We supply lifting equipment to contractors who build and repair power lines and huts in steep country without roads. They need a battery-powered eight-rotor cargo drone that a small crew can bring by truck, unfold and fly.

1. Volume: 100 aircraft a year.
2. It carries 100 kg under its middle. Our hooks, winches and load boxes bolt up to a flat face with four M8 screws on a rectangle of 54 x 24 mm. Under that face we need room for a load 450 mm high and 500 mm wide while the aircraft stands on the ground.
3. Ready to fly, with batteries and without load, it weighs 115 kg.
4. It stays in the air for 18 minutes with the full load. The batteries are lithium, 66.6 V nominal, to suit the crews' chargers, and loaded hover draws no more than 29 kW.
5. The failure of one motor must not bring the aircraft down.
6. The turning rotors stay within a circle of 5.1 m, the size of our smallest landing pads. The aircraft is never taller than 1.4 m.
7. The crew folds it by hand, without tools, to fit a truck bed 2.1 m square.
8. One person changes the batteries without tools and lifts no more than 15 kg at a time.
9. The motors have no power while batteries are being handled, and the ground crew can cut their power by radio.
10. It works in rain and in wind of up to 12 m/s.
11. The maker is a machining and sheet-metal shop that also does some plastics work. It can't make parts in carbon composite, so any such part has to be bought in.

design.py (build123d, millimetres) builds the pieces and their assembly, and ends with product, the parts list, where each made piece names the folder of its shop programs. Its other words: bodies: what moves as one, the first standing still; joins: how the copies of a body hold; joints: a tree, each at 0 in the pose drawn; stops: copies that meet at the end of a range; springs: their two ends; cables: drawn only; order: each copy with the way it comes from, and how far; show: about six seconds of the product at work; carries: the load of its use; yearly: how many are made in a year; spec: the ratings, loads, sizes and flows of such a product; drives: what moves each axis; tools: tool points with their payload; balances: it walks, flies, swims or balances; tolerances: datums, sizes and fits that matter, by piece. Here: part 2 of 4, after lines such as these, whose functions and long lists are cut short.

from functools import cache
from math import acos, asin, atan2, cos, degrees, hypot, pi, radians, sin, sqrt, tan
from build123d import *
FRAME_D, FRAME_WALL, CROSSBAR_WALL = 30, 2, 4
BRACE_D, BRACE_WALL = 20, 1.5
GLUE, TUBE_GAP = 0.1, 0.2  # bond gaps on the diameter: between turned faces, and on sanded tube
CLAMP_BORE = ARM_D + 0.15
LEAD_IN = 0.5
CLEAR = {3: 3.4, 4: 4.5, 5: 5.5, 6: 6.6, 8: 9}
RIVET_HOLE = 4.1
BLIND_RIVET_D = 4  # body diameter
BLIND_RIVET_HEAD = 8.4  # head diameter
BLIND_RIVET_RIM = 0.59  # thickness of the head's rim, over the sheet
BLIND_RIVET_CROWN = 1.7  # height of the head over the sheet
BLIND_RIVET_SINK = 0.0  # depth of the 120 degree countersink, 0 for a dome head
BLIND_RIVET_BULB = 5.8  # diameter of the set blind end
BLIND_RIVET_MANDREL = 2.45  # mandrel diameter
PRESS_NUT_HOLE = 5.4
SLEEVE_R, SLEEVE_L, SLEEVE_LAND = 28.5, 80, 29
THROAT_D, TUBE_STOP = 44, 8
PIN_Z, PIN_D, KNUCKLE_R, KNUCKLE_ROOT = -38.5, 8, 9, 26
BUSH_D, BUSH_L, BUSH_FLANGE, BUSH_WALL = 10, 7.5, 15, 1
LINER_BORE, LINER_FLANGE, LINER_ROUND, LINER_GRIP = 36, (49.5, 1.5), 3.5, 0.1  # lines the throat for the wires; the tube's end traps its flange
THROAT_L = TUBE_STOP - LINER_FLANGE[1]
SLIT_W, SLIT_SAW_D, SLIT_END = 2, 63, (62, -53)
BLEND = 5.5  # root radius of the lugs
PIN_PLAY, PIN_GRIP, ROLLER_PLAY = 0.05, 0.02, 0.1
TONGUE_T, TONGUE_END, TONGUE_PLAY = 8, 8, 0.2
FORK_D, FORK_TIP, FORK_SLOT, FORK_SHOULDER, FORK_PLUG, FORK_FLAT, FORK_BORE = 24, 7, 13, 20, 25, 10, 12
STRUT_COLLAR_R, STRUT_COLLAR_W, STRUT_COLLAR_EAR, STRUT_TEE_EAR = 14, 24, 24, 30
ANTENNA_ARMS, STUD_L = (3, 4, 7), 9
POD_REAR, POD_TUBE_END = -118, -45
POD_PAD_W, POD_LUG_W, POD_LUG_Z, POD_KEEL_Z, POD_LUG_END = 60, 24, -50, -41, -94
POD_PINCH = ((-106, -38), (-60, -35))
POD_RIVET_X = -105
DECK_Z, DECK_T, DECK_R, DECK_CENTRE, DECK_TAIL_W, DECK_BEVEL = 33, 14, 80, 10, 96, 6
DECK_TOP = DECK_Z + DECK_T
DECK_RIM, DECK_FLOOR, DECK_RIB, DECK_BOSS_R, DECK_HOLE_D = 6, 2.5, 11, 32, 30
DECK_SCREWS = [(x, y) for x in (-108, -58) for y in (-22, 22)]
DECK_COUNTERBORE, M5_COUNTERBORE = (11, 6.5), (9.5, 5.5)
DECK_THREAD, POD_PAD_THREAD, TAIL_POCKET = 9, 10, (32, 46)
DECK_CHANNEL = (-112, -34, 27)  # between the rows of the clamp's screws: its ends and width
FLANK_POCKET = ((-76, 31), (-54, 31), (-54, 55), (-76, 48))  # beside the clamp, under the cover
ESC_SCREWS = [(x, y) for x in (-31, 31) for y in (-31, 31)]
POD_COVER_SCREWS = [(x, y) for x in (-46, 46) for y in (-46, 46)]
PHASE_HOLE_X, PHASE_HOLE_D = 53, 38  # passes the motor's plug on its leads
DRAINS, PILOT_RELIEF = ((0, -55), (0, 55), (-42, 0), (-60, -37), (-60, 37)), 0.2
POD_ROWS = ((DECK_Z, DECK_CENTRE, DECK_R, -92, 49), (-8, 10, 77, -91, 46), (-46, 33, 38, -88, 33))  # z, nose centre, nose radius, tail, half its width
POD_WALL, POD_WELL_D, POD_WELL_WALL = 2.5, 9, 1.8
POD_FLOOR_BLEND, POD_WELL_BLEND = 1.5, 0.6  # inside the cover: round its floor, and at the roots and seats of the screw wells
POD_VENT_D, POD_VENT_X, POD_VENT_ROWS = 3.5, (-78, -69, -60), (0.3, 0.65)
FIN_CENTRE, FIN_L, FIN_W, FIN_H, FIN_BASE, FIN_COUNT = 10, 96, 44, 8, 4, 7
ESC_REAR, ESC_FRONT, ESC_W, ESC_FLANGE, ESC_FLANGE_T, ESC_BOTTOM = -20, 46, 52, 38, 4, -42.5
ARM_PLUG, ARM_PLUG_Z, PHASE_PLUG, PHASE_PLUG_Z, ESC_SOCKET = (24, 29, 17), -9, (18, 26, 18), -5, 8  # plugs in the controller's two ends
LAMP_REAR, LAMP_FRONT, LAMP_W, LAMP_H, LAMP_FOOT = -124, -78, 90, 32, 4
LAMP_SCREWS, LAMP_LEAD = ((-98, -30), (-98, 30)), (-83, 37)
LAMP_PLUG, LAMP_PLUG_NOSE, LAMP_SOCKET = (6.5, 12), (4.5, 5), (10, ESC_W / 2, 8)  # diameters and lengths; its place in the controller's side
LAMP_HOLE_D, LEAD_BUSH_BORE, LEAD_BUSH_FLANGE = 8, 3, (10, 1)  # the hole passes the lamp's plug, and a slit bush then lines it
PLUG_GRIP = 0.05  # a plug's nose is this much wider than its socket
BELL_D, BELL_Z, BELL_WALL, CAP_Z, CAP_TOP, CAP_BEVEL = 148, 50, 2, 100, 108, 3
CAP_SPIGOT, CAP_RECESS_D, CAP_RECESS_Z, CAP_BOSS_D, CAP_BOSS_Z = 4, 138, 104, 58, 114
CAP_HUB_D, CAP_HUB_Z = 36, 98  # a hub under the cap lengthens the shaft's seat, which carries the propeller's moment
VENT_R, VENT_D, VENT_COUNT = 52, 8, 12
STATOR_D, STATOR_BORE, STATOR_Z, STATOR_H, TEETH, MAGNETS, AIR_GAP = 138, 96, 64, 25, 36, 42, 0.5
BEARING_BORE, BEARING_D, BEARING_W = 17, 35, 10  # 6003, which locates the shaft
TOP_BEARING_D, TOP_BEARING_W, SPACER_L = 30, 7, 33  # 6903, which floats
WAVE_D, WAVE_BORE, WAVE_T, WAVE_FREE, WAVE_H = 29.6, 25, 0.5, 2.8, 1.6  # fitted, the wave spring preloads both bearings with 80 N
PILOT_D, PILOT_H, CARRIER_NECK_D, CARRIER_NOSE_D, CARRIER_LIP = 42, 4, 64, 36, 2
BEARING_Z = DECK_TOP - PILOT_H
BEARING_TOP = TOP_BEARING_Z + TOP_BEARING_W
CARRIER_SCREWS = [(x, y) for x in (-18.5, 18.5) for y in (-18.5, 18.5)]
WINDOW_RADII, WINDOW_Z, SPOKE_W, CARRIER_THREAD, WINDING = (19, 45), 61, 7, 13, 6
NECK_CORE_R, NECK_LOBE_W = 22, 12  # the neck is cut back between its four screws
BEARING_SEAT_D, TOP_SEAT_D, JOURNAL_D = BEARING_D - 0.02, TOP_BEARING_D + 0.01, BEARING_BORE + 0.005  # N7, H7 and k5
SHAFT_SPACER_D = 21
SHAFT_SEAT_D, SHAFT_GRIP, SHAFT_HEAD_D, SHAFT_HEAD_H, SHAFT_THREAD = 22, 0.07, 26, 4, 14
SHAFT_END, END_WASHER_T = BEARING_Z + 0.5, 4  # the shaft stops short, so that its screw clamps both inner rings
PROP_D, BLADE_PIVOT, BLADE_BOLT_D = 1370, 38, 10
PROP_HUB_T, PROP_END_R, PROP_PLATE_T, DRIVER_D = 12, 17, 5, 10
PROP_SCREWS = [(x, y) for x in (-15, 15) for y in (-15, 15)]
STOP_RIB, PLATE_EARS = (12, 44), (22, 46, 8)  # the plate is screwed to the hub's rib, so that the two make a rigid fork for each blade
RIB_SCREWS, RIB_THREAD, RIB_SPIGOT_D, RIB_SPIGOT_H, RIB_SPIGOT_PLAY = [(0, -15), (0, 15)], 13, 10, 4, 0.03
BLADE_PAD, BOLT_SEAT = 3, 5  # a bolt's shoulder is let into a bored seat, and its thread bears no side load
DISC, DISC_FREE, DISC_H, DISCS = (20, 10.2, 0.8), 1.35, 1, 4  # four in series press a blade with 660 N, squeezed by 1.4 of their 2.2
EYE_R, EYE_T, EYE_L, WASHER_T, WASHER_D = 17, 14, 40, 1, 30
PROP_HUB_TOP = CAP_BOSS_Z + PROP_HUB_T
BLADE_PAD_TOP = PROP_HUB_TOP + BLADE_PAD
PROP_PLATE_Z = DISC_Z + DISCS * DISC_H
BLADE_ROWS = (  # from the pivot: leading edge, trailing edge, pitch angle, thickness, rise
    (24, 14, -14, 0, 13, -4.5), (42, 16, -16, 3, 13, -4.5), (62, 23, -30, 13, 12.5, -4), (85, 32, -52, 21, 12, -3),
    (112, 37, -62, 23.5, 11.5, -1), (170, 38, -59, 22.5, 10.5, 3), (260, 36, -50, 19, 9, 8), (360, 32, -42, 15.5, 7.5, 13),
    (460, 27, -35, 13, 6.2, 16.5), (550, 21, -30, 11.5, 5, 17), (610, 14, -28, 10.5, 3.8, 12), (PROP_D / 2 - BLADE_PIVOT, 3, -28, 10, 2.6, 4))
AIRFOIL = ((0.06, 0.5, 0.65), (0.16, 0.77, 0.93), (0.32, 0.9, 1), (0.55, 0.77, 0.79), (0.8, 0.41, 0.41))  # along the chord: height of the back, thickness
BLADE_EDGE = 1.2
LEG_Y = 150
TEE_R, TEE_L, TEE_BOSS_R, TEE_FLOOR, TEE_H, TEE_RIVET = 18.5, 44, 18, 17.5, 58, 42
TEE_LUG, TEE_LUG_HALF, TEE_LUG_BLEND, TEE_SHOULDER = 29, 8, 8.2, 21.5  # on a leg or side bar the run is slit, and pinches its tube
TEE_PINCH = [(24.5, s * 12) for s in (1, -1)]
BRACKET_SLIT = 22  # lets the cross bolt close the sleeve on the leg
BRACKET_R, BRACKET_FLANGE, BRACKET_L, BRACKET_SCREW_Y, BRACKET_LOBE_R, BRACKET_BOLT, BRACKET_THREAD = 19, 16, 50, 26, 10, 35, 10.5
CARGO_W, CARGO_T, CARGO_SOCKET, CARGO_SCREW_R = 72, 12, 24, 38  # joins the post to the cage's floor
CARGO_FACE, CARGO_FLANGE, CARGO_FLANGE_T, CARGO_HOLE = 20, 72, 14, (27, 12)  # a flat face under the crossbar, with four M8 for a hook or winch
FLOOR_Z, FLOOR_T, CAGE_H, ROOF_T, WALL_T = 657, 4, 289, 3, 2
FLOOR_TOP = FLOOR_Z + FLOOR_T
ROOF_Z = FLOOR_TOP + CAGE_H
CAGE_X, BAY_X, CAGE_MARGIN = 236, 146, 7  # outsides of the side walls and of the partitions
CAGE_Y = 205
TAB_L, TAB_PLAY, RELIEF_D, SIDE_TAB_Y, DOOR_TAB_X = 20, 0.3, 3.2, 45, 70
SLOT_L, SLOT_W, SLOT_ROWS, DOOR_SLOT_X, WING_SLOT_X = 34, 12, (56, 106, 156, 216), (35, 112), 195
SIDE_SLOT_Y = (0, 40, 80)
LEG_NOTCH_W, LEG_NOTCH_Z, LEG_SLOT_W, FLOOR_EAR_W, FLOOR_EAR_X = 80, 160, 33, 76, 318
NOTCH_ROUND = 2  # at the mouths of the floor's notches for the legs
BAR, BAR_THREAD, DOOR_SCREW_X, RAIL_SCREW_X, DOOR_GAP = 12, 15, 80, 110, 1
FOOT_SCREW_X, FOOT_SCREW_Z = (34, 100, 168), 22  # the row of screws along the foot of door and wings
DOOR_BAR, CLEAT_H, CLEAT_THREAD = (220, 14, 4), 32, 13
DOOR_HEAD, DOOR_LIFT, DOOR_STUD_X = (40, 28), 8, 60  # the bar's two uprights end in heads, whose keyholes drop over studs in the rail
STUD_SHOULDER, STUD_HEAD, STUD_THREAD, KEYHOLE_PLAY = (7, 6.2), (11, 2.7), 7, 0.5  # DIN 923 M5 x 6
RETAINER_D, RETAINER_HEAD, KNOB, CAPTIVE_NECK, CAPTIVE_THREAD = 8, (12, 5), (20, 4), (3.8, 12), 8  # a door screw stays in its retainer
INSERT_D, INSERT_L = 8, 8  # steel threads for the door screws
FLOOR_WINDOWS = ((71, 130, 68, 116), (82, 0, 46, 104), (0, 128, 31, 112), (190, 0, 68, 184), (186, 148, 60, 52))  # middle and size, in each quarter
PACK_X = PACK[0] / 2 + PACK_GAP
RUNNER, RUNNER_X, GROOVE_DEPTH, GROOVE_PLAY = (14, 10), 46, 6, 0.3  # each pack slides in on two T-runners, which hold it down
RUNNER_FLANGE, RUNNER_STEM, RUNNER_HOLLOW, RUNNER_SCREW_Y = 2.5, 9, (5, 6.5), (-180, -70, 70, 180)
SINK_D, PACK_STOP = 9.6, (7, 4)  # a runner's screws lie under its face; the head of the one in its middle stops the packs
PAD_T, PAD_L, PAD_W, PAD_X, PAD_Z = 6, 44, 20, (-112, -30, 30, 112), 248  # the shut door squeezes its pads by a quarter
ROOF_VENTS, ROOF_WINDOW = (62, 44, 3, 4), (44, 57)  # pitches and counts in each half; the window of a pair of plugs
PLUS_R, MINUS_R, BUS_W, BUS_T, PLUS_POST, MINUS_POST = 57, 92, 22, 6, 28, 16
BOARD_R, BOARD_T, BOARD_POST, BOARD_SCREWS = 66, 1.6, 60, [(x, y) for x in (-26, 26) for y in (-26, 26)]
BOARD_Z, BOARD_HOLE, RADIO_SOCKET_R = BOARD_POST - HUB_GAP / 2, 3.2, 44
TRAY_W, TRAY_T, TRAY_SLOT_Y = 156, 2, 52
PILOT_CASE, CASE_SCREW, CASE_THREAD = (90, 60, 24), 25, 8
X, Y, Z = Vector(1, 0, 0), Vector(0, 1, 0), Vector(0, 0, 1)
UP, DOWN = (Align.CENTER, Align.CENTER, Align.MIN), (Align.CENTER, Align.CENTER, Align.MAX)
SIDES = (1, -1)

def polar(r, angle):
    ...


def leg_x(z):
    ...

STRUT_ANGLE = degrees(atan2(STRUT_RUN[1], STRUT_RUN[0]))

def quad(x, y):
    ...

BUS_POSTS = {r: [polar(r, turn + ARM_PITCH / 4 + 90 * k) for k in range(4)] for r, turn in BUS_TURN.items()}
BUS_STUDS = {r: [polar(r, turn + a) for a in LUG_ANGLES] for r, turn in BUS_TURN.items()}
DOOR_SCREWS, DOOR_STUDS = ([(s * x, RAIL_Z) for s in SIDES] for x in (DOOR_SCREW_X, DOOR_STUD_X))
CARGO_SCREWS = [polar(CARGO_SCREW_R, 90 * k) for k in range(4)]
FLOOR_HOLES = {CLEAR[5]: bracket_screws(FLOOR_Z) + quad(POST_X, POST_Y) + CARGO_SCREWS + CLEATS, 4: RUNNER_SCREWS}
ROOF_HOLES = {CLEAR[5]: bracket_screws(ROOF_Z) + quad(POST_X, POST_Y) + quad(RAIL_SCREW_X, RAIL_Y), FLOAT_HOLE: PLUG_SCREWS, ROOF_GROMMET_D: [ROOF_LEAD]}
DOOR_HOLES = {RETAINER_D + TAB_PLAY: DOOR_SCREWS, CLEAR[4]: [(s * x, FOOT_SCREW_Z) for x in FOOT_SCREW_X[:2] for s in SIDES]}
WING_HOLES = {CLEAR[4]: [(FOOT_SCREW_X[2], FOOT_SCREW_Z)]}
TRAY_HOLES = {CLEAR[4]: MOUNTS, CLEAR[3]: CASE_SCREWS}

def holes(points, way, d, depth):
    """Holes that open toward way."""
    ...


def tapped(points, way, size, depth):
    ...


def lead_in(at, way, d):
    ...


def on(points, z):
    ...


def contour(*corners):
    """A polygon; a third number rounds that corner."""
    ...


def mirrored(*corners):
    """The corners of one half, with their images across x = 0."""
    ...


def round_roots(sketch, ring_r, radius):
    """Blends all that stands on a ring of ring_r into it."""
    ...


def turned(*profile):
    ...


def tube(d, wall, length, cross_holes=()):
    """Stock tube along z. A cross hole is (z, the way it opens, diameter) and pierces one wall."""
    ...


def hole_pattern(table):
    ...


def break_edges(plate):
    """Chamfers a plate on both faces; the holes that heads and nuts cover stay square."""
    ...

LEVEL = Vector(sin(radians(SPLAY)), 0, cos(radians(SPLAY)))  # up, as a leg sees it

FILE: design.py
def make_brace_fork():
    """Along z from the pin's hole toward the tube; the pin lies along x."""
    r, plug, end = FORK_D / 2, (BRACE_D - TUBE_GAP) / 2 - BRACE_WALL, FORK_SHOULDER + FORK_PLUG
    with BuildPart() as fork:
        add(turned((0, -FORK_TIP), (r, -FORK_TIP), (r, FORK_SHOULDER), (plug, FORK_SHOULDER), (plug, end - 1), (plug - 1, end), (0, end)))
        holes([(0, 0, end)], Z, FORK_BORE, FORK_PLUG - 1)
        with Locations((0, 0, FORK_SLOT)):
            Box(TONGUE_T + TONGUE_PLAY, FORK_D, FORK_SLOT + FORK_TIP, align=DOWN, mode=Mode.SUBTRACT)
        with Locations((FORK_FLAT + r / 2, 0, FORK_TIP)):
            Box(r, FORK_D, 2 * FORK_TIP, align=DOWN, mode=Mode.SUBTRACT)  # seat for the screw's head
        holes([(r, 0, 0)], X, CLEAR[5], r)
        holes([(0, 0, 0)], X, 5, r)
    return fork.part


def eared_section(ring_r, reach, angle):
    with BuildSketch() as section:
        Circle(ring_r)
        with Locations(Rot(0, 0, angle)):
            with Locations((reach / 2, 0)):
                SlotCenterToCenter(reach, 2 * TONGUE_END)
        round_roots(section.sketch_local, ring_r, 4.2)
        with Locations(polar(reach, angle)):
            Circle(CLEAR[5] / 2, mode=Mode.SUBTRACT)
    return section.sketch


def make_strut_collar():
    with BuildPart() as piece:
        Cylinder(STRUT_COLLAR_R, STRUT_COLLAR_W)
        extrude(eared_section(STRUT_COLLAR_R, STRUT_COLLAR_EAR, 0), amount=TONGUE_T / 2, both=True)
        Cylinder((BRACE_D + TUBE_GAP) / 2, STRUT_COLLAR_W, mode=Mode.SUBTRACT)
    return piece.part


# ---------------------------------------------------------------- landing frame
SIDE_LUG, BACK_LUG = Rot(), Rot(0, 90, 0)


def tee(*lug):
    """The run lies along y and comes off its tube; the socket points to +z, and is bonded and riveted. lug: the corners of a lug on the run."""
    with BuildPart() as fitting:
        with BuildSketch(Plane.XZ) as section:
            Circle(TEE_R)
            Rectangle(2 * TEE_R, TEE_R, align=(Align.CENTER, Align.MIN))
            if lug:
                add(contour(*lug))
                fillet(section.vertices().filter_by(lambda v: v.Y < -1 and abs(hypot(v.X, v.Y) - TEE_R) < 1e-4), TEE_LUG_BLEND)
        extrude(amount=TEE_L / 2, both=True)
        Cylinder(TEE_BOSS_R, TEE_H, align=UP)
        holes([(0, TEE_L / 2, 0)], Y, FRAME_D + TUBE_GAP, TEE_L)
        holes([(0, 0, TEE_H)], Z, FRAME_D + TUBE_GAP, TEE_H - TEE_FLOOR)
        lead_in((0, 0, TEE_H), Z, FRAME_D + TUBE_GAP)
        holes([(TEE_R, 0, TEE_RIVET)], X, RIVET_HOLE, TEE_R / 2)
    return fitting.part


def tee_pinch(lug):
    """The slit through a lug, and its two screw holes."""
    with Locations(lug):
        Box(TEE_LUG, TEE_L, SLIT_W, align=(Align.MIN, Align.CENTER, Align.CENTER), mode=Mode.SUBTRACT)
        holes(on(TEE_PINCH, -TEE_LUG_HALF), -Z, CLEAR[4], TEE_LUG_HALF)
        holes(on(TEE_PINCH, 0), -Z, 4, TEE_R)


def make_tee():
    """Bolted across its run, where the tube's bending stress is nil."""
    with BuildPart() as fitting:
        add(tee())
        holes([(TEE_R, 0, 0)], X, CLEAR[5], 2 * TEE_R)
    return fitting.part


def make_cargo_tee():
    """Carries the load: its flange lies under the crossbar, and all below that is free."""
    with BuildPart() as fitting:
        add(tee())
        Box(2 * TEE_R, TEE_L, CARGO_FACE, align=DOWN)
        with BuildSketch(Plane.XY.offset(-CARGO_FACE)):
            RectangleRounded(CARGO_FLANGE, TEE_L, 8)
            hole_pattern({8: quad(*CARGO_HOLE)})
        extrude(amount=CARGO_FLANGE_T)
        holes([(0, TEE_L / 2, 0)], Y, FRAME_D + TUBE_GAP, TEE_L)
        holes([(TEE_R, 0, 0)], X, CLEAR[5], 2 * TEE_R)
    return fitting.part


def make_leg_tee():
    with BuildPart() as fitting:
        add(tee(*mirrored((TEE_LUG_HALF, -TEE_LUG), (TEE_LUG_HALF, 0))))
        tee_pinch(BACK_LUG)
    return fitting.part


def make_strut_tee():
    with BuildPart() as fitting:
        add(tee((0, -TEE_LUG_HALF), (TEE_LUG, -TEE_LUG_HALF), (TEE_LUG, TEE_LUG_HALF), (TEE_SHOULDER, TEE_R), (0, TEE_R)))
        with BuildSketch(Plane.XZ):
            add(eared_section(TEE_R, STRUT_TEE_EAR, -90 - STRUT_ANGLE))
            Circle((FRAME_D + TUBE_GAP) / 2, mode=Mode.SUBTRACT)
        extrude(amount=TONGUE_T / 2, both=True)
        holes([(0, 0, TEE_H)], Z, FRAME_D + TUBE_GAP, TEE_H - TEE_FLOOR)
        tee_pinch(SIDE_LUG)
    return fitting.part


def make_leg_bracket():
    """Along the leg; the slanted face lies level under a plate."""
    lean = acos((BRACKET_R - BRACKET_LOBE_R) / BRACKET_SCREW_Y)
    with BuildPart() as bracket:
        with BuildSketch(Plane.XY.offset(-BRACKET_FLANGE)):
            Circle(BRACKET_R)
            with Locations(*[(0, s * BRACKET_SCREW_Y) for s in SIDES]):
                Circle(BRACKET_LOBE_R)
            flank = [(r * sin(lean), y + r * cos(lean)) for r, y in ((BRACKET_LOBE_R, BRACKET_SCREW_Y), (BRACKET_R, 0))]
            add(contour(*mirrored(*flank, *[(x, -y) for x, y in reversed(flank)])))
        extrude(amount=2 * BRACKET_FLANGE)
        Cylinder(TEE_BOSS_R, BRACKET_L, align=DOWN)
        split(bisect_by=Plane((0, 0, 0), z_dir=LEVEL), keep=Keep.BOTTOM)
        holes([(0, 0, BRACKET_FLANGE)], Z, FRAME_D + TUBE_GAP, BRACKET_L + BRACKET_FLANGE)
        lead_in((0, 0, -BRACKET_L), -Z, FRAME_D + TUBE_GAP)
        tapped([(0, s * BRACKET_SCREW_Y, 0) for s in SIDES], LEVEL, 5, BRACKET_THREAD)
        holes([(0, TEE_BOSS_R, -BRACKET_BOLT)], Y, CLEAR[5], 2 * TEE_BOSS_R)
        with Locations((0, 0, -BRACKET_L)):
            Box(2 * BRACKET_R, SLIT_W, BRACKET_SLIT, align=UP, mode=Mode.SUBTRACT)
    return bracket.part


def make_cargo_plate():
    with BuildPart() as plate:
        with BuildSketch():
            RectangleRounded(CARGO_W, CARGO_W, 9, rotation=45)
            hole_pattern({5: CARGO_SCREWS})
        extrude(amount=-CARGO_T)
        Cylinder(TEE_BOSS_R, CARGO_SOCKET, align=DOWN)
        holes([(0, 0, -CARGO_SOCKET)], -Z, FRAME_D + TUBE_GAP, CARGO_SOCKET - CARGO_T / 2)
        lead_in((0, 0, -CARGO_SOCKET), -Z, FRAME_D + TUBE_GAP)
    return plate.part


def tabs(xs, y, height):
    """Tabs on a wall's edge, relieved at the root for the cutter."""
    with Locations(*[(x, y + height / 2) for x in xs]):
        Rectangle(TAB_L, abs(height))
    with Locations(*[(x + s * (TAB_L + RELIEF_D) / 2, y) for x in xs for s in SIDES]):
        Circle(RELIEF_D / 2, mode=Mode.SUBTRACT)


def vent_slots(xs):
    with Locations(*[(x, z) for x in xs for z in SLOT_ROWS]):
        SlotOverall(SLOT_L, SLOT_W, rotation=90, mode=Mode.SUBTRACT)


def tab_slots(points, angle):
    with Locations(*points):
        SlotCenterToCenter(TAB_L, WALL_T + TAB_PLAY, rotation=angle, mode=Mode.SUBTRACT)


def wall_slots():
    tab_slots([p for x in (BAY_X, CAGE_X) for p in quad(x - WALL_T / 2, SIDE_TAB_Y)], 90)
    tab_slots([p for x in WING_TABS for p in quad(x, CAGE_Y - WALL_T / 2)], 0)


def leg_notches(z):
    with Locations(*quad(leg_x(z) + CAGE_X / 2 - 2, LEG_Y)):
        SlotCenterToCenter(CAGE_X, LEG_SLOT_W, mode=Mode.SUBTRACT)


def whole(quarter):
    """The corners of a plate that is symmetric both ways, from those between +x and +y."""
    return mirrored(*[(c[0], -c[1], *c[2:]) for c in reversed(quarter)], *quarter)


WING_TABS = (BAY_X + TAB_L, CAGE_X - TAB_L - BAR / 2)


def make_cage_floor():
    x, y, ear = CAGE_X + CAGE_MARGIN, CAGE_Y + CAGE_MARGIN, FLOOR_EAR_W / 2
    with BuildPart() as floor:
        with BuildSketch() as plan:
            add(contour(*whole([(x, LEG_Y - 2 * ear, 20), (FLOOR_EAR_X, LEG_Y - ear, 8), (FLOOR_EAR_X, LEG_Y + ear, 8), (x, y, 8)])))
            leg_notches(FLOOR_TOP)
            fillet([plan.vertices().sort_by_distance((*p, 0))[0] for s in SIDES for p in quad(FLOOR_EAR_X, LEG_Y + s * LEG_SLOT_W / 2)], NOTCH_ROUND)
            wall_slots()
            tab_slots(quad(DOOR_TAB_X, CAGE_Y - WALL_T / 2), 0)
            for cx, cy, width, length in FLOOR_WINDOWS:
                with Locations(*set(quad(cx, cy))):
                    RectangleRounded(width, length, 15, mode=Mode.SUBTRACT)
            hole_pattern(FLOOR_HOLES)
        extrude(amount=FLOOR_T)
        break_edges(floor)
    return floor.part


def make_cage_roof():
    x, y, door = CAGE_X + CAGE_MARGIN, CAGE_Y + CAGE_MARGIN, CAGE_Y - WALL_T
    with BuildPart() as roof:
        with BuildSketch():
            add(contour(*whole([(x, y, 4), (BAY_X + CAGE_MARGIN, y, 3), (BAY_X + 3, door, 3.5)])))
            leg_notches(ROOF_Z + ROOF_T)
            wall_slots()
            with Locations(*[(s * PACK_X, 0) for s in SIDES]):
                RectangleRounded(*ROOF_WINDOW, 4, mode=Mode.SUBTRACT)
            with Locations(*quad(DOOR_TAB_X, door)):
                RectangleRounded(DOOR_HEAD[0] + 8, 2 * DOOR_BAR[2] + 1, 3.5, mode=Mode.SUBTRACT)  # for the heads of the door's bar
            with Locations(*[(0, s * ROOF_VENTS[1] * (ROOF_VENTS[3] + 1) / 2) for s in SIDES]):
                with GridLocations(*ROOF_VENTS):
                    SlotOverall(SLOT_L + SLOT_W, SLOT_W + 6, mode=Mode.SUBTRACT)
            hole_pattern(ROOF_HOLES)
        extrude(amount=ROOF_T)
    return roof.part


def make_cage_side():
    """Side wall and partition, notched for the legs."""
    end, inner, outer = CAGE_Y - WALL_T, LEG_Y - LEG_NOTCH_W / 2, LEG_Y + LEG_NOTCH_W / 2
    with BuildPart() as wall:
        with BuildSketch():
            add(contour(*mirrored((end, 0), (end, CAGE_H), (outer, CAGE_H), (outer, LEG_NOTCH_Z, 15), (inner, LEG_NOTCH_Z, 15), (inner, CAGE_H))))
            tabs((-SIDE_TAB_Y, SIDE_TAB_Y), 0, -FLOOR_T)
            tabs((-SIDE_TAB_Y, SIDE_TAB_Y), CAGE_H, ROOF_T)
            vent_slots({s * y for y in SIDE_SLOT_Y for s in SIDES})
        extrude(amount=WALL_T)
    return wall.part


def make_cage_wing():
    with BuildPart() as wing:
        with BuildSketch():
            add(contour((BAY_X, 0), (CAGE_X, 0), (CAGE_X, CAGE_H), (BAY_X, CAGE_H)))
            tabs(WING_TABS, 0, -FLOOR_T)
            tabs(WING_TABS, CAGE_H, ROOF_T)
            vent_slots([WING_SLOT_X])
            hole_pattern(WING_HOLES)
        extrude(amount=WALL_T)
    return wing.part


def make_cage_door():
    with BuildPart() as door:
        with BuildSketch():
            add(contour(*mirrored((BAY_X - DOOR_GAP, 0), (BAY_X - DOOR_GAP, CAGE_H + ROOF_T, 4))))
            tabs((-DOOR_TAB_X, DOOR_TAB_X), 0, -FLOOR_T)
            vent_slots([s * x for x in DOOR_SLOT_X for s in SIDES])
            with Locations(*[(x, z - DOOR_LIFT / 2) for x, z in DOOR_STUDS]):
                SlotCenterToCenter(DOOR_LIFT, STUD_HEAD[0] + 2 * KEYHOLE_PLAY, rotation=90, mode=Mode.SUBTRACT)
            hole_pattern(DOOR_HOLES)
        extrude(amount=WALL_T)
    return door.part


def make_door_pad():
    with BuildPart() as pad:
        with BuildSketch():
            RectangleRounded(PAD_L, PAD_W, 5)
        extrude(amount=PAD_T)
    return pad.part

def make_door_bar():
    """A bar along the door's foot, with two uprights that take the packs' push to the floor and to the rail. It hangs on the rail's studs even if both screws are out."""
    length, width, thickness = DOOR_BAR
    low, high, top = FOOT_SCREW_Z - width / 2, FOOT_SCREW_Z + width / 2, CAGE_H + ROOF_T
    inner, outer, neck = DOOR_TAB_X - width / 2, DOOR_TAB_X + width / 2, top - DOOR_HEAD[1]
    near, far = DOOR_TAB_X - DOOR_HEAD[0] / 2, DOOR_TAB_X + DOOR_HEAD[0] / 2
    with BuildPart() as bar:
        with BuildSketch():
            add(contour(*mirrored((inner, low, 3), (inner, DOOR_GAP, 3), (outer, DOOR_GAP, 3), (outer, low, 3), (length / 2, low, 3), (length / 2, high, 3), (outer, high, 6),
                                  (outer, neck, 6), (far, neck, 3), (far, top, 3), (near, top, 3), (near, neck, 3), (inner, neck, 6), (inner, high, 6))))
            with Locations(*[(x, z - DOOR_LIFT / 2) for x, z in DOOR_STUDS]):
                SlotCenterToCenter(DOOR_LIFT, STUD_SHOULDER[0] + KEYHOLE_PLAY, rotation=90, mode=Mode.SUBTRACT)
            hole_pattern({4: DOOR_HOLES[CLEAR[4]], RETAINER_D: DOOR_SCREWS, STUD_HEAD[0] + KEYHOLE_PLAY: [(x, z - DOOR_LIFT) for x, z in DOOR_STUDS]})
        extrude(amount=thickness)
    return bar.part


def make_wing_cleat():
    """Hangs the floor's edge on a wing."""
    with BuildPart() as cleat:
        Box(BAR, BAR, CLEAT_H, align=UP)
        tapped([(0, 0, 0)], -Z, 5, CLEAT_THREAD)
        holes([(0, BAR / 2, FOOT_SCREW_Z)], Y, 4, BAR)
    return cleat.part


RUNNER_END = CAGE_Y - WALL_T - 1


def runner_section():
    (width, height), (gap, room) = RUNNER, RUNNER_HOLLOW
    return contour(*mirrored((gap / 2, room), (gap / 2, 0), (RUNNER_STEM / 2, 0), (RUNNER_STEM / 2, height - RUNNER_FLANGE), (width / 2, height - RUNNER_FLANGE), (width / 2, height)))


def make_pack_runner():
    """Runs from doorway to doorway, with a ramp at each end. Countersunk screws locate it on the floor."""
    width, height = RUNNER
    with BuildPart() as runner:
        with BuildSketch(Plane.YZ):
            add(runner_section())
        extrude(amount=RUNNER_END, both=True)
        with BuildSketch(Plane.XZ):
            add(contour(*mirrored((RUNNER_END, 0), (RUNNER_END - height, height))))
        extrude(amount=width, both=True, mode=Mode.INTERSECT)
        with Locations(*[(x, 0, height) for x in RUNNER_SCREW_Y]):
            CounterSinkHole(CLEAR[4] / 2, SINK_D / 2, counter_sink_angle=90)
        holes([(0, 0, height)], Z, 4, height)
    return runner.part


def make_cage_post():
    with BuildPart() as post:
        Box(BAR, BAR, CAGE_H, align=UP)
        tapped([(0, 0, CAGE_H)], Z, 5, BAR_THREAD)
        tapped([(0, 0, 0)], -Z, 5, BAR_THREAD)
    return post.part


def make_door_rail():
    with BuildPart() as rail:
        Box(2 * (BAY_X - WALL_T), BAR, BAR)
        holes([(s * RAIL_SCREW_X, 0, BAR / 2) for s in SIDES], Z, 5, BAR)
        holes([(x, BAR / 2, 0) for x, _ in DOOR_SCREWS], Y, INSERT_D, BAR)
        holes([(x, BAR / 2, 0) for x, _ in DOOR_STUDS], Y, 5, BAR)
    return rail.part


# ---------------------------------------------------------------- pod
def pod_outline(centre, r, tail, half, corner=8):
    """A round nose and straight flanks that run in to a square tail."""
    x, y = polar(r, degrees(atan2(half, tail - centre) - acos(r / hypot(tail - centre, half))))
    with BuildSketch() as plan:
        with BuildLine():
            Polyline((centre + x, y), (tail, half), (tail, -half), (centre + x, -y))
            ThreePointArc((centre + x, -y), (centre + r, 0), (centre + x, y))
        make_face()
        fillet(plan.vertices().group_by(Axis.X)[0], corner)
    return plan.sketch


def pod_clamp_section():
    with BuildSketch() as section:
        Circle(SLEEVE_R)
        add(contour(*mirrored((SLEEVE_R - 1, 0), (POD_PAD_W / 2, 12), (POD_PAD_W / 2, DECK_Z))))
        Rectangle(POD_LUG_W, -POD_LUG_Z, align=(Align.CENTER, Align.MAX))
        Circle(CLAMP_BORE / 2, mode=Mode.SUBTRACT)
    return section.sketch


def make_pod_clamp():
    with BuildPart() as clamp:
        with BuildSketch(Plane.YZ.offset(POD_REAR)):
            add(pod_clamp_section())
        extrude(amount=POD_TUBE_END - POD_REAR)
        with BuildSketch(Plane.XZ):
            add(contour((POD_LUG_END, POD_LUG_Z - 5), (POD_LUG_END, POD_KEEL_Z, BLEND), (0, POD_KEEL_Z), (0, POD_LUG_Z - 5)))
        extrude(amount=POD_LUG_W, both=True, mode=Mode.SUBTRACT)
        Box(-2 * POD_REAR, SLIT_W, -POD_LUG_Z, align=DOWN, mode=Mode.SUBTRACT)
        holes([(x, POD_LUG_W / 2, z) for x, z in POD_PINCH], Y, CLEAR[5], POD_LUG_W / 2)
        holes([(x, 0, z) for x, z in POD_PINCH], Y, 5, POD_LUG_W / 2)
        holes([(POD_RIVET_X, POD_PAD_W / 2, 0)], Y, RIVET_HOLE, POD_PAD_W)
        tapped(on(DECK_SCREWS, DECK_Z), Z, 6, POD_PAD_THREAD)
    return clamp.part


def make_motor_deck():
    with BuildPart() as deck:
        with BuildSketch(Plane.XY.offset(DECK_Z)):
            add(pod_outline(DECK_CENTRE, DECK_R, POD_REAR, DECK_TAIL_W / 2, 10))
        extrude(amount=DECK_T)
        chamfer(deck.edges().group_by(Axis.Z)[-1], DECK_BEVEL)
        with BuildSketch(Plane.XY.offset(DECK_Z)) as pockets:
            add(pod_outline(DECK_CENTRE, DECK_R - DECK_RIM, POD_REAR, DECK_TAIL_W / 2 - DECK_RIM))
            Circle(DECK_BOSS_R, mode=Mode.SUBTRACT)
            for angle in (45, -45):
                Rectangle(4 * DECK_R, DECK_RIB, rotation=angle, mode=Mode.SUBTRACT)
            add(contour((0, 0), (2 * POD_REAR, 2 * POD_REAR), (2 * POD_REAR, -2 * POD_REAR)), mode=Mode.SUBTRACT)
            fillet(pockets.vertices().filter_by(lambda v: abs(abs(v.X) - abs(v.Y)) < DECK_RIB), BLEND)
            with Locations(((DECK_SCREWS[0][0] + DECK_SCREWS[-1][0]) / 2, 0)):
                RectangleRounded(*TAIL_POCKET, BLEND)
            rear, front, width = DECK_CHANNEL
            with Locations(((rear + front) / 2, 0)):
                RectangleRounded(front - rear, width, BLEND)
            for s in SIDES:
                add(contour(*[(x, s * y, BLEND) for x, y in FLANK_POCKET]))
        extrude(amount=DECK_T - DECK_FLOOR, mode=Mode.SUBTRACT)
        holes([(0, 0, DECK_TOP)], Z, DECK_HOLE_D, DECK_T)
        holes([(0, 0, DECK_TOP)], Z, PILOT_D + PIN_PLAY, PILOT_H)  # its floor clamps the lower bearing against the carrier's shoulder
        lead_in((0, 0, DECK_TOP), Z, PILOT_D + PIN_PLAY)
        holes([(PHASE_HOLE_X, 0, DECK_TOP)], Z, PHASE_HOLE_D, DECK_T)
        holes([(*LAMP_LEAD, DECK_TOP)], Z, LAMP_HOLE_D, DECK_T)
        holes(on(DECK_SCREWS, DECK_TOP), Z, CLEAR[6], DECK_T)
        holes(on(DECK_SCREWS, DECK_TOP), Z, *DECK_COUNTERBORE)
        holes(on(CARRIER_SCREWS, DECK_Z), -Z, CLEAR[5], DECK_T)
        holes(on(CARRIER_SCREWS, DECK_Z), -Z, *M5_COUNTERBORE)
        tapped(on(ESC_SCREWS + POD_COVER_SCREWS, DECK_Z), -Z, 4, DECK_THREAD)
        tapped(on(LAMP_SCREWS, DECK_TOP), Z, 3, DECK_THREAD)
        holes(on(DRAINS, DECK_TOP), Z, CLEAR[4], DECK_T)
    return deck.part


def pod_body(rows):
    with BuildPart() as body:
        for z, centre, r, tail, half in rows:
            with BuildSketch(Plane.XY.offset(z)):
                add(pod_outline(centre, r, tail, half))
        loft(ruled=True)
    return body.part


def pod_room():
    """The hollow of the pod cover, with the notch for the tube clamp."""
    top, knee, bottom = POD_ROWS
    floor = bottom[0] + POD_WALL
    rows = [(z, centre, r - wall, tail + POD_WALL, half - wall) for (z, centre, r, tail, half), wall in ((top, POD_WALL), (knee, POD_WALL + 0.3))]
    with BuildPart() as room:
        add(pod_body(rows + [(floor, bottom[1], bottom[2] - 1, bottom[3] + POD_WALL, bottom[4] - 2)]))
        fillet(room.faces().sort_by(Axis.Z)[0].edges(), POD_FLOOR_BLEND)
        for z, half in ((top[0], POD_PAD_W / 2 + 3), (knee[0], POD_PAD_W / 2), (-30, POD_LUG_W / 2 + 5), (floor, POD_LUG_W / 2 + 2)):
            with BuildSketch(Plane.XY.offset(z)):
                with Locations((top[3], 0)):
                    Rectangle(half, 2 * half)
        loft(ruled=True)
        with Locations(*on(POD_COVER_SCREWS, DECK_Z)):
            r = POD_WELL_D / 2 + POD_WELL_WALL
            Cone(r + 1, r, DECK_Z - floor, align=DOWN, mode=Mode.SUBTRACT)  # wells for the screws
        fillet(room.edges(Select.LAST).filter_by(lambda e: e.bounding_box().max.Z < 0), POD_WELL_BLEND)
    return room.part


def pod_vents():
    """Places on the cover's sloping flanks, each with the way in which it opens."""
    _, knee, bottom = POD_ROWS
    flanks = [[(z, half + (x - tail) * tan(asin(r / hypot(centre - tail, half)) - atan2(half, centre - tail))) for z, centre, r, tail, half in (knee, bottom)] for x in POD_VENT_X]
    return [(Vector(x, s * (y0 + (y1 - y0) * share), z0 + (z1 - z0) * share), Vector(-0.15, s, (y0 - y1) / (z1 - z0)).normalized())
            for x, ((z0, y0), (z1, y1)) in zip(POD_VENT_X, flanks) for share in POD_VENT_ROWS for s in SIDES]


def moulded_pod_cover():
    bottom = POD_ROWS[-1][0]
    with BuildPart() as cover:
        add(pod_body(POD_ROWS))
        add(pod_room(), mode=Mode.SUBTRACT)
        with Locations(*on(POD_COVER_SCREWS, DECK_Z - POD_WALL)):
            Cone(POD_WELL_D / 2 + 1, POD_WELL_D / 2, DECK_Z - POD_WALL - bottom, align=DOWN, mode=Mode.SUBTRACT)
        fillet(cover.edges(Select.LAST).group_by(Axis.Z)[-1], POD_WELL_BLEND)
        holes(on(POD_COVER_SCREWS, DECK_Z), Z, CLEAR[4], POD_WALL)
        with BuildSketch(Plane.XY.offset(bottom)):
            with Locations((FIN_CENTRE, 0)):
                RectangleRounded(FIN_L + 4, FIN_W + 4, 4)
        extrude(amount=POD_WALL, mode=Mode.SUBTRACT)
    return cover.part


def make_pod_cover():
    with BuildPart() as cover:
        add(moulded_pod_cover())
        for at, opening in pod_vents():
            holes([at + opening], opening, POD_VENT_D, 2 * POD_WALL + 1)
    return cover.part


# ---------------------------------------------------------------- motor and propeller
CARRIER_FOOT, CARRIER_FLANGE_Z, CARRIER_TOP = BEARING_Z + PILOT_RELIEF, STATOR_Z - 2, BEARING_TOP + WAVE_H + CARRIER_LIP
CARRIER_PROFILE = (
    (BEARING_SEAT_D / 2 + LEAD_IN, CARRIER_FOOT), (PILOT_D / 2 - LEAD_IN, CARRIER_FOOT), (PILOT_D / 2, CARRIER_FOOT + LEAD_IN), (PILOT_D / 2, DECK_TOP),
    (CARRIER_NECK_D / 2, DECK_TOP), (CARRIER_NECK_D / 2, CARRIER_FLANGE_Z), (STATOR_BORE / 2 + 2, CARRIER_FLANGE_Z), (STATOR_BORE / 2 + 2, STATOR_Z),
    ((STATOR_BORE - GLUE) / 2, STATOR_Z), ((STATOR_BORE - GLUE) / 2, STATOR_Z + STATOR_H - 1), ((STATOR_BORE - GLUE) / 2 - 1, STATOR_Z + STATOR_H),
    (CARRIER_NOSE_D / 2, STATOR_Z + STATOR_H), (CARRIER_NOSE_D / 2, CARRIER_TOP), (WAVE_BORE / 2, CARRIER_TOP), (WAVE_BORE / 2, BEARING_TOP + WAVE_H),
    (TOP_SEAT_D / 2, BEARING_TOP + WAVE_H), (TOP_SEAT_D / 2, BEARING_Z + BEARING_W + LEAD_IN), (TOP_SEAT_D / 2 + LEAD_IN, BEARING_Z + BEARING_W),
    (BEARING_SEAT_D / 2, BEARING_Z + BEARING_W), (BEARING_SEAT_D / 2, CARRIER_FOOT + LEAD_IN))
SPIGOT_R = (BELL_D - GLUE) / 2 - BELL_WALL
CAP_PROFILE = (
    (CAP_RECESS_D / 2, CAP_Z - CAP_SPIGOT), (SPIGOT_R - LEAD_IN, CAP_Z - CAP_SPIGOT), (SPIGOT_R, CAP_Z - CAP_SPIGOT + LEAD_IN), (SPIGOT_R, CAP_Z), (BELL_D / 2, CAP_Z),
    (BELL_D / 2, CAP_TOP - CAP_BEVEL), (BELL_D / 2 - CAP_BEVEL, CAP_TOP), (CAP_BOSS_D / 2, CAP_TOP), (CAP_BOSS_D / 2, CAP_BOSS_Z),
    (SHAFT_SEAT_D / 2, CAP_BOSS_Z), (SHAFT_SEAT_D / 2, CAP_HUB_Z), (CAP_HUB_D / 2, CAP_HUB_Z), (CAP_HUB_D / 2, CAP_RECESS_Z), (CAP_RECESS_D / 2, CAP_RECESS_Z))
SEAT_R = (SHAFT_SEAT_D + SHAFT_GRIP) / 2
VENTS = [polar(VENT_R, 360 / VENT_COUNT * (k + 0.5)) for k in range(VENT_COUNT)]
BLADE_BOLTS = [(s * BLADE_PIVOT, 0) for s in SIDES]


def make_stator_carrier():
    with BuildPart() as carrier:
        add(turned(*CARRIER_PROFILE))
        for low, high, core, spoke in ((WINDOW_Z, CARRIER_TOP, WINDOW_RADII[0], SPOKE_W), (DECK_TOP, WINDOW_Z, NECK_CORE_R, NECK_LOBE_W)):
            with BuildSketch(Plane.XY.offset(low)) as windows:
                Circle(WINDOW_RADII[1])
                Circle(core, mode=Mode.SUBTRACT)
                for angle in (45, -45):
                    Rectangle(STATOR_BORE, spoke, rotation=angle, mode=Mode.SUBTRACT)
                fillet(windows.vertices().filter_by(lambda v: abs(abs(v.X) - abs(v.Y)) < spoke), BLEND)
            extrude(amount=high - low, mode=Mode.SUBTRACT)
        tapped(on(CARRIER_SCREWS, DECK_TOP), -Z, 5, CARRIER_THREAD)
    return carrier.part


def make_shaft_spacer():
    return tube(SHAFT_SPACER_D, (SHAFT_SPACER_D - BEARING_BORE - GLUE) / 2, SPACER_L)


def make_rotor_cap():
    with BuildPart() as cap:
        add(turned(*CAP_PROFILE))
        holes(on(VENTS, CAP_TOP), Z, VENT_D, CAP_TOP - CAP_RECESS_Z)
        holes(on(PROP_SCREWS, CAP_BOSS_Z), Z, 5, CAP_BOSS_Z - CAP_RECESS_Z)
    return cap.part


def make_rotor_shaft():
    r, top = JOURNAL_D / 2, CAP_BOSS_Z + SHAFT_HEAD_H
    with BuildPart() as shaft:
        add(turned((0, SHAFT_END), (r - LEAD_IN, SHAFT_END), (r, SHAFT_END + LEAD_IN), (r, BEARING_TOP), (SEAT_R - LEAD_IN, BEARING_TOP), (SEAT_R, BEARING_TOP + LEAD_IN),
                   (SEAT_R, CAP_BOSS_Z), (SHAFT_HEAD_D / 2, CAP_BOSS_Z), (SHAFT_HEAD_D / 2, top - LEAD_IN), (SHAFT_HEAD_D / 2 - LEAD_IN, top), (0, top)))
        tapped([(0, 0, SHAFT_END)], -Z, 8, SHAFT_THREAD)
    return shaft.part


def make_propeller_hub():
    with BuildPart() as hub:
        with BuildSketch(Plane.XY.offset(CAP_BOSS_Z)) as plan:
            Circle(CAP_BOSS_D / 2)
            SlotCenterToCenter(2 * BLADE_PIVOT, 2 * PROP_END_R)
            round_roots(plan.sketch_local, CAP_BOSS_D / 2, 8)
        extrude(amount=PROP_HUB_T)
        with Locations(*on(BLADE_BOLTS, PROP_HUB_TOP)):
            Cylinder(PROP_END_R, BLADE_PAD, align=UP)
        with Locations((0, 0, PROP_HUB_TOP)):
            Box(*STOP_RIB, PROP_PLATE_Z - PROP_HUB_TOP, align=UP)
        with Locations((0, 0, PROP_PLATE_Z)):
            Cylinder((RIB_SPIGOT_D - RIB_SPIGOT_PLAY) / 2, RIB_SPIGOT_H, align=UP)
        chamfer(hub.edges().group_by(Axis.Z)[-1], LEAD_IN)
        tapped(on(RIB_SCREWS, PROP_PLATE_Z), Z, 5, RIB_THREAD)
        holes([(0, 0, CAP_BOSS_Z)], -Z, SHAFT_HEAD_D + GLUE, SHAFT_HEAD_H + PILOT_RELIEF)
        holes(on(PROP_SCREWS, PROP_HUB_TOP), Z, CLEAR[5], PROP_HUB_T)
        holes(on(PROP_SCREWS, PROP_HUB_TOP), Z, *M5_COUNTERBORE)
        holes(on(BLADE_BOLTS, BLADE_PAD_TOP), Z, 8, PROP_HUB_T + BLADE_PAD)
        holes(on(BLADE_BOLTS, BLADE_PAD_TOP), Z, BLADE_BOLT_D, BOLT_SEAT)  # H7, for the f9 shoulder of ISO 7379
        for at in on(BLADE_BOLTS, BLADE_PAD_TOP):
            lead_in(at, Z, BLADE_BOLT_D)
    return hub.part


def make_propeller_plate():
    with BuildPart() as plate:
        with BuildSketch():
            SlotCenterToCenter(2 * BLADE_PIVOT, 2 * PROP_END_R)
            RectangleRounded(*PLATE_EARS)
            hole_pattern({BLADE_BOLT_D: BLADE_BOLTS, CLEAR[5]: RIB_SCREWS})
            Circle(RIB_SPIGOT_D / 2, mode=Mode.SUBTRACT)
            hole_pattern({DRIVER_D: PROP_SCREWS})  # notched, so that the propeller goes on and off in one piece
        extrude(amount=PROP_PLATE_T)
    return plate.part


# ---------------------------------------------------------------- bus and avionics
def bus_ring(r):
    with BuildPart() as ring:
        with BuildSketch():
            Circle(r + BUS_W / 2)
            Circle(r - BUS_W / 2, mode=Mode.SUBTRACT)
            hole_pattern({6: BUS_STUDS[r], CLEAR[4]: BUS_POSTS[r]})
        extrude(amount=BUS_T)
    return ring.part


def make_plus_bus_ring():
    return bus_ring(PLUS_R)


def make_minus_bus_ring():
    return bus_ring(MINUS_R)


def make_signal_board():
    with BuildPart() as board:
        with BuildSketch():
            Circle(BOARD_R)
            hole_pattern({BOARD_HOLE: BOARD_SCREWS})
        extrude(amount=BOARD_T)
    return board.part


def make_avionics_tray():
    with BuildPart() as tray:
        with BuildSketch():
            RectangleRounded(TRAY_W, TRAY_W, 10)
            with Locations(*[(0, s * TRAY_SLOT_Y) for s in SIDES]):
                SlotOverall(PILOT_CASE[0], 2 * SLOT_W, mode=Mode.SUBTRACT)
            hole_pattern(TRAY_HOLES)
        extrude(amount=TRAY_T)
    return tray.part


# ---------------------------------------------------------------- bought parts
HEX_KEY = {3: 2.5, 4: 3, 5: 4, 6: 5}


def socket_recess(top, across, depth):
    with BuildSketch(Plane.XY.offset(top)) as key:
        RegularPolygon(across / 2, 6, major_radius=False)
    extrude(key.sketch, amount=-depth, mode=Mode.SUBTRACT)


def shank(m, length):
    return (0, -length), (0.38 * m, -length), (m / 2, 0.12 * m - length), (m / 2, 0)


@cache
def make_cap_screw(m, length):
    r = {3: 5.5, 4: 7, 5: 8.5, 6: 10}[m] / 2
    with BuildPart() as screw:
        add(turned(*shank(m, length), (r, 0), (r, 0.9 * m), (0.9 * r, m), (0, m)))
        socket_recess(m, HEX_KEY[m], 0.55 * m)
    return screw.part


@cache
def make_button_screw(m, length):
    r, h = {3: 5.7, 4: 7.6, 5: 9.5, 6: 10.5, 8: 14}[m] / 2, 0.55 * m
    with BuildPart() as screw:
        add(turned(*shank(m, length), (r, 0), (r, 0.15 * h), (0.88 * r, 0.42 * h), (0.45 * r, h), (0, h)))
        socket_recess(h, {3: 2, 4: 2.5, 5: 3, 6: 4, 8: 5}[m], 0.6 * h)
    return screw.part


@cache
def make_flange_screw(length):
    with BuildPart() as screw:
        add(make_button_screw(6, length))
        Cylinder(6.8, 1.2, align=UP)
    return screw.part


def hexagon(across, height, bore):
    with BuildPart() as piece:
        with BuildSketch():
            RegularPolygon(across / 2, 6, major_radius=False)
            Circle(bore / 2, mode=Mode.SUBTRACT)
        extrude(amount=height)
    return piece.part


@cache
def make_lock_nut(m):
    across, body, height = {5: (8, 4.7, 6.2), 6: (10, 5.2, 7)}[m]
    with BuildPart() as nut:
        add(hexagon(across, body, m))
        add(turned((m / 2, body), (0.47 * across, body), (0.4 * across, height), (m / 2, height)))
    return nut.part


def make_shoulder_screw(d, length, m, thread, head, head_h):
    with BuildPart() as screw:
        add(turned(*shank(m, thread), (d / 2 - 0.02, 0), (d / 2 - 0.02, length), (head / 2, length), (head / 2, length + head_h - 0.6),
                   (head / 2 - 0.6, length + head_h), (0, length + head_h)))
        socket_recess(length + head_h, d / 2, 0.6 * head_h)
    return screw.part


def make_sunk_screw(m, length):
    with BuildPart() as screw:
        add(turned(*shank(m, length)[:-1], (m / 2, -0.62 * m), (1.12 * m, 0), (0, 0)))
        socket_recess(0, 0.625 * m, 0.45 * m)
    return screw.part


def make_thumb_screw():
    """Captive: a thin neck lies between its knob and its thread."""
    (d, height), (neck, length) = KNOB, CAPTIVE_NECK
    return turned(*shank(5, length + CAPTIVE_THREAD)[:-1], (2.5, -length), (neck / 2, -length), (neck / 2, 0), (d / 2, 0), (d / 2, height - LEAD_IN), (d / 2 - LEAD_IN, height), (0, height))


def make_screw_retainer():
    """The screw is wound in through its mouth."""
    (d, height), r, foot = RETAINER_HEAD, RETAINER_D / 2 + PIN_GRIP, -WALL_T - DOOR_BAR[2]
    return turned((CLEAR[5] / 2, foot), (r - 0.3, foot), (r, foot + 0.3), (r, 0), (d / 2, 0), (d / 2, height), (2.5, height), (2.5, height - 2), (CLEAR[5] / 2, height - 2))


def make_door_stud():
    (d, length), (head, height) = STUD_SHOULDER, STUD_HEAD
    with BuildPart() as stud:
        add(turned(*shank(5, STUD_THREAD), (d / 2, 0), (d / 2, length), (head / 2, length), (head / 2, length + height - LEAD_IN), (head / 2 - LEAD_IN, length + height), (0, length + height)))
        with Locations((0, 0, length + height)):
            Box(head, 1.2, 1.3, align=DOWN, mode=Mode.SUBTRACT)
    return stud.part


def make_dowel(d, length):
    return turned((0, 0), (0.4 * d, 0), (d / 2, 0.1 * d), (d / 2, length - 0.1 * d), (0.4 * d, length), (0, length))


def make_blind_rivet_body(grip):
    bore, back = BLIND_RIVET_MANDREL / 2, -grip
    with BuildPart() as body:
        with BuildSketch(Plane.XZ):
            with BuildLine():
                Polyline((BLIND_RIVET_HEAD / 2, BLIND_RIVET_RIM), (BLIND_RIVET_HEAD / 2, 0), (BLIND_RIVET_D / 2, -BLIND_RIVET_SINK), (BLIND_RIVET_D / 2, back))
                Spline((BLIND_RIVET_D / 2, back), (BLIND_RIVET_BULB / 2, back - 0.4 * BLIND_RIVET_D), (0.54 * BLIND_RIVET_D, back - BLIND_RIVET_D), tangents=((1, 0), (-0.2, -1)))  # swollen by the mandrel
                Polyline((0.54 * BLIND_RIVET_D, back - BLIND_RIVET_D), (bore, back - BLIND_RIVET_D), (bore, BLIND_RIVET_CROWN))
                ThreePointArc((bore, BLIND_RIVET_CROWN), (0.32 * BLIND_RIVET_HEAD, BLIND_RIVET_RIM + 0.72 * (BLIND_RIVET_CROWN - BLIND_RIVET_RIM)), (BLIND_RIVET_HEAD / 2, BLIND_RIVET_RIM))
            make_face()
        revolve(axis=Axis.Z)
    return body.part


def make_blind_rivet_mandrel(grip):
    top, tail = 0.3 * BLIND_RIVET_CROWN, -grip - BLIND_RIVET_D
    with BuildPart() as mandrel:
        with Locations((0, 0, (top + tail) / 2)):
            Cylinder(BLIND_RIVET_MANDREL / 2, top - tail)  # broken off inside the head
        with Locations((0, 0, tail - 0.2 * BLIND_RIVET_D)):
            Cylinder(0.46 * BLIND_RIVET_D, 0.4 * BLIND_RIVET_D)
        fillet(mandrel.edges().group_by(Axis.Z)[0], 0.25 * BLIND_RIVET_D)
    return mandrel.part


def make_press_nut():
    return turned((2, -0.9), (PRESS_NUT_HOLE / 2, -0.9), (PRESS_NUT_HOLE / 2, 0), (3.95, 0), (3.95, 2), (2, 2))


def make_hinge_bush():
    return turned((PIN_D / 2, BUSH_WALL - BUSH_L), (BUSH_D / 2, BUSH_WALL - BUSH_L), (BUSH_D / 2, 0), (BUSH_FLANGE / 2, 0), (BUSH_FLANGE / 2, BUSH_WALL), (PIN_D / 2, BUSH_WALL))


def make_ring(bore, d, height):
    return tube(d, (d - bore) / 2, height)


def ball_track(d, width, ball):
    return Pos(0, 0, width / 2) * Torus((d + BEARING_BORE) / 4, ball / 2, mode=Mode.PRIVATE)


def make_outer_ring(d, width, land, ball):
    """With its seals and balls, which run in the inner ring's groove."""
    with BuildPart() as ring:
        add(make_ring(land + 0.5, d, width))
        add(ball_track(d, width, ball))
    return ring.part


def make_inner_ring(d, width, land, ball):
    with BuildPart() as ring:
        add(make_ring(BEARING_BORE, land, width))
        add(ball_track(d, width, ball + PIN_PLAY), mode=Mode.SUBTRACT)
    return ring.part


def make_disc_spring(size, height):
    d, bore, t = size
    return turned((d / 2, 0), (d / 2, t), (bore / 2, height), (bore / 2, height - t))


def make_disc_stack():
    """Pairs of discs, each pair meeting at its bore and the next pair at its rim."""
    outer, inner, t = DISC[0] / 2, DISC[1] / 2, DISC[2]
    waists = [k * DISC_H for k in range(1, DISCS, 2)]
    rim = [p for z in waists for p in ((outer, z - DISC_H + t), (inner + 0.5, z), (outer, z + DISC_H - t))]
    bore = [p for z in waists[::-1] for p in ((outer - 0.5, z + DISC_H), (inner, z + t), (inner, z - t))]
    return turned((outer, 0), *rim, (outer, DISCS * DISC_H), *bore[1:])


def make_wave_spring():
    """One turn of three waves, with a gap."""
    rise = (WAVE_H - WAVE_T) / 2
    with BuildPart() as spring:
        for angle in range(15, 360, 15):
            with BuildSketch(Plane.XZ.rotated((0, 0, angle))):
                with Locations(((WAVE_D + WAVE_BORE) / 4, WAVE_H / 2 + rise * sin(radians(3 * angle)))):
                    Rectangle((WAVE_D - WAVE_BORE) / 2, WAVE_T)
        loft()
    return spring.part


def make_throat_liner():
    """Along z from the joint face; the wires bend over its rounded mouth."""
    r, bore, flange = (THROAT_D + LINER_GRIP) / 2, LINER_BORE / 2, LINER_FLANGE[0] / 2
    return turned((bore, LEAD_IN, LINER_ROUND), (r - LEAD_IN / 2, LEAD_IN), (r, 3 * LEAD_IN), (r, THROAT_L), (flange, THROAT_L), (flange, TUBE_STOP), (bore, TUBE_STOP, LINER_ROUND))


def chord_point(row, share, lift):
    _, lead, trail, pitch, _, rise = row
    y = lead + (trail - lead) * share
    return y, rise + y * tan(radians(pitch)) + lift


def blade_section(row):
    """Points of the back and of the belly, from the leading edge to the trailing edge."""
    body, edge = row[4] - BLADE_EDGE, BLADE_EDGE / 2
    stations = [(0, 0, 0), *AIRFOIL, (1, 0, 0)]
    return [chord_point(row, u, body * h + edge) for u, h, _ in stations], [chord_point(row, u, body * (h - t) - edge) for u, h, t in stations]

@cache
def make_upper_blade():
    """Turns anticlockwise seen from above."""
    with BuildPart() as blade:
        for row in BLADE_ROWS:
            back, belly = blade_section(row)
            with BuildSketch(Plane.YZ.offset(row[0])):
                with BuildLine():
                    Spline(*back)
                    Line(back[-1], belly[-1])
                    Spline(*belly[::-1])
                    Line(belly[0], back[0])
                make_face()
        loft()
        with BuildSketch():
            Circle(EYE_R)
            add(contour((0, -EYE_R), (EYE_L, -EYE_R, 4), (EYE_L, EYE_R, 4), (0, EYE_R)))
        extrude(amount=EYE_T / 2, both=True)
        holes([(0, 0, EYE_T / 2)], Z, BLADE_BOLT_D + PIN_PLAY, EYE_T)
    return blade.part


def make_lower_blade():
    with BuildPart() as blade:
        add(mirror(make_upper_blade(), Plane.XZ, mode=Mode.PRIVATE))
    return blade.part


def make_stator():
    with BuildPart() as stator:
        with BuildSketch(Plane.XY.offset(STATOR_Z)):
            with PolarLocations(STATOR_D / 2, TEETH):
                Rectangle(8, 10)
            Circle(STATOR_D / 2, mode=Mode.INTERSECT)
            Circle(STATOR_BORE / 2 + 6)
            Circle(STATOR_BORE / 2, mode=Mode.SUBTRACT)
        extrude(amount=STATOR_H)
        with Locations((0, 0, STATOR_Z + STATOR_H / 2)):
            with PolarLocations((STATOR_D + STATOR_BORE) / 4 + 1, TEETH):
                Box(13, 8.4, STATOR_H + 2 * WINDING)  # coils
    return stator.part


def make_magnet_ring():
    with BuildPart() as ring:
        with Locations((0, 0, BELL_Z)):
            add(tube(BELL_D, BELL_WALL, CAP_Z - BELL_Z))
        with Locations((0, 0, STATOR_Z + STATOR_H / 2)):
            with PolarLocations(STATOR_D / 2 + AIR_GAP, MAGNETS):
                Box(3, 8.5, STATOR_H + 2, align=(Align.MIN, Align.CENTER, Align.CENTER))
    return ring.part


def plug_body(size, nose):
    """Stands out along +x from the face that it is plugged into."""
    length, width, height = size
    with BuildPart() as plug:
        with BuildSketch(Plane.YZ):
            RectangleRounded(width, height, 6)
        extrude(amount=length)
        with BuildSketch(Plane.YZ):
            add(contour(*mirrored((width / 2 - 3, 3 - height / 2, 2), (width / 2 - 6, height / 2 - 3, 2))))
        extrude(amount=-nose)
    return plug.part


ARM_PLUG_SEAT, PHASE_PLUG_SEAT = Pos(ESC_REAR, 0, ARM_PLUG_Z) * Rot(0, 0, 180), Pos(ESC_FRONT, 0, PHASE_PLUG_Z)


def make_lamp_plug():
    """Stands on the face that it is plugged into."""
    with BuildPart() as plug:
        Cylinder(LAMP_PLUG[0] / 2, LAMP_PLUG[1], align=UP)
        Cylinder((LAMP_PLUG_NOSE[0] + PLUG_GRIP) / 2, LAMP_PLUG_NOSE[1], align=DOWN)
        chamfer(plug.edges().group_by(Axis.Z)[0] + plug.edges().group_by(Axis.Z)[-1], LEAD_IN)
    return plug.part


def make_speed_controller():
    with BuildPart() as case:
        with BuildSketch(Plane.XY.offset(DECK_Z)):
            add(contour(*[(x, y, 5) for x, y in ((-ESC_FLANGE, -ESC_FLANGE), (ESC_FLANGE, -ESC_FLANGE), (ESC_FRONT + 2, -ESC_W / 2),
                                                 (ESC_FRONT + 2, ESC_W / 2), (ESC_FLANGE, ESC_FLANGE), (-ESC_FLANGE, ESC_FLANGE))]))
            hole_pattern({CLEAR[4]: ESC_SCREWS})
        extrude(amount=-ESC_FLANGE_T)
        with BuildSketch(Plane.XY.offset(DECK_Z)):
            with Locations(((ESC_REAR + ESC_FRONT) / 2, 0)):
                RectangleRounded(ESC_FRONT - ESC_REAR, ESC_W, 6)
        extrude(amount=ESC_BOTTOM - DECK_Z)
        with Locations((FIN_CENTRE, 0, ESC_BOTTOM)):
            Box(FIN_L, FIN_W, FIN_BASE, align=UP)
            with GridLocations(0, (FIN_W - 2) / (FIN_COUNT - 1), 1, FIN_COUNT):
                Box(FIN_L, 2, FIN_H, align=DOWN)
        for seat, (length, width, height) in ((ARM_PLUG_SEAT, ARM_PLUG), (PHASE_PLUG_SEAT, PHASE_PLUG)):
            add(seat * plug_body((length, width - PLUG_GRIP, height - PLUG_GRIP), ESC_SOCKET), mode=Mode.SUBTRACT)
        holes([LAMP_SOCKET], Y, *LAMP_PLUG_NOSE)
    return case.part


def make_lamp():
    with BuildPart() as lamp:
        with BuildSketch(Plane.XZ):
            add(contour((LAMP_REAR, DECK_TOP), (LAMP_FRONT, DECK_TOP), (LAMP_FRONT, DECK_TOP + LAMP_H - 8, 3), (LAMP_FRONT - 10, DECK_TOP + LAMP_H, 3), (LAMP_REAR, DECK_TOP + LAMP_H, 3)))
        extrude(amount=LAMP_W / 2, both=True)
        holes(on(LAMP_SCREWS, DECK_TOP + LAMP_H), Z, CLEAR[3], LAMP_H)
        holes(on(LAMP_SCREWS, DECK_TOP + LAMP_H), Z, 7, LAMP_H - LAMP_FOOT)
    return lamp.part


def make_lamp_lens():
    with BuildPart() as lens:
        with Locations((LAMP_REAR, 0, DECK_TOP + LAMP_H / 2)):
            Box(6, 48, LAMP_H - 4, align=(Align.MAX, Align.CENTER, Align.CENTER))
        chamfer(lens.faces().sort_by(Axis.X)[0].edges(), 3)
    return lens.part


def make_antenna(*profile):
    """Stands on its M8 stud."""
    return turned((0, -STUD_L), (4, -STUD_L), (4, 0), *profile, (0, profile[-1][1]))


def make_case(size, screws):
    with BuildPart() as case:
        Box(*size, align=UP)
        fillet(case.edges().filter_by(Axis.Z), 4)
        chamfer(case.edges().group_by(Axis.Z)[-1], 1.5)
        holes(on(screws, 0), -Z, 3, CASE_THREAD)
    return case.part


def make_standoff(across, length, m):
    with BuildPart() as post:
        add(hexagon(across, length, m))
    return post.part
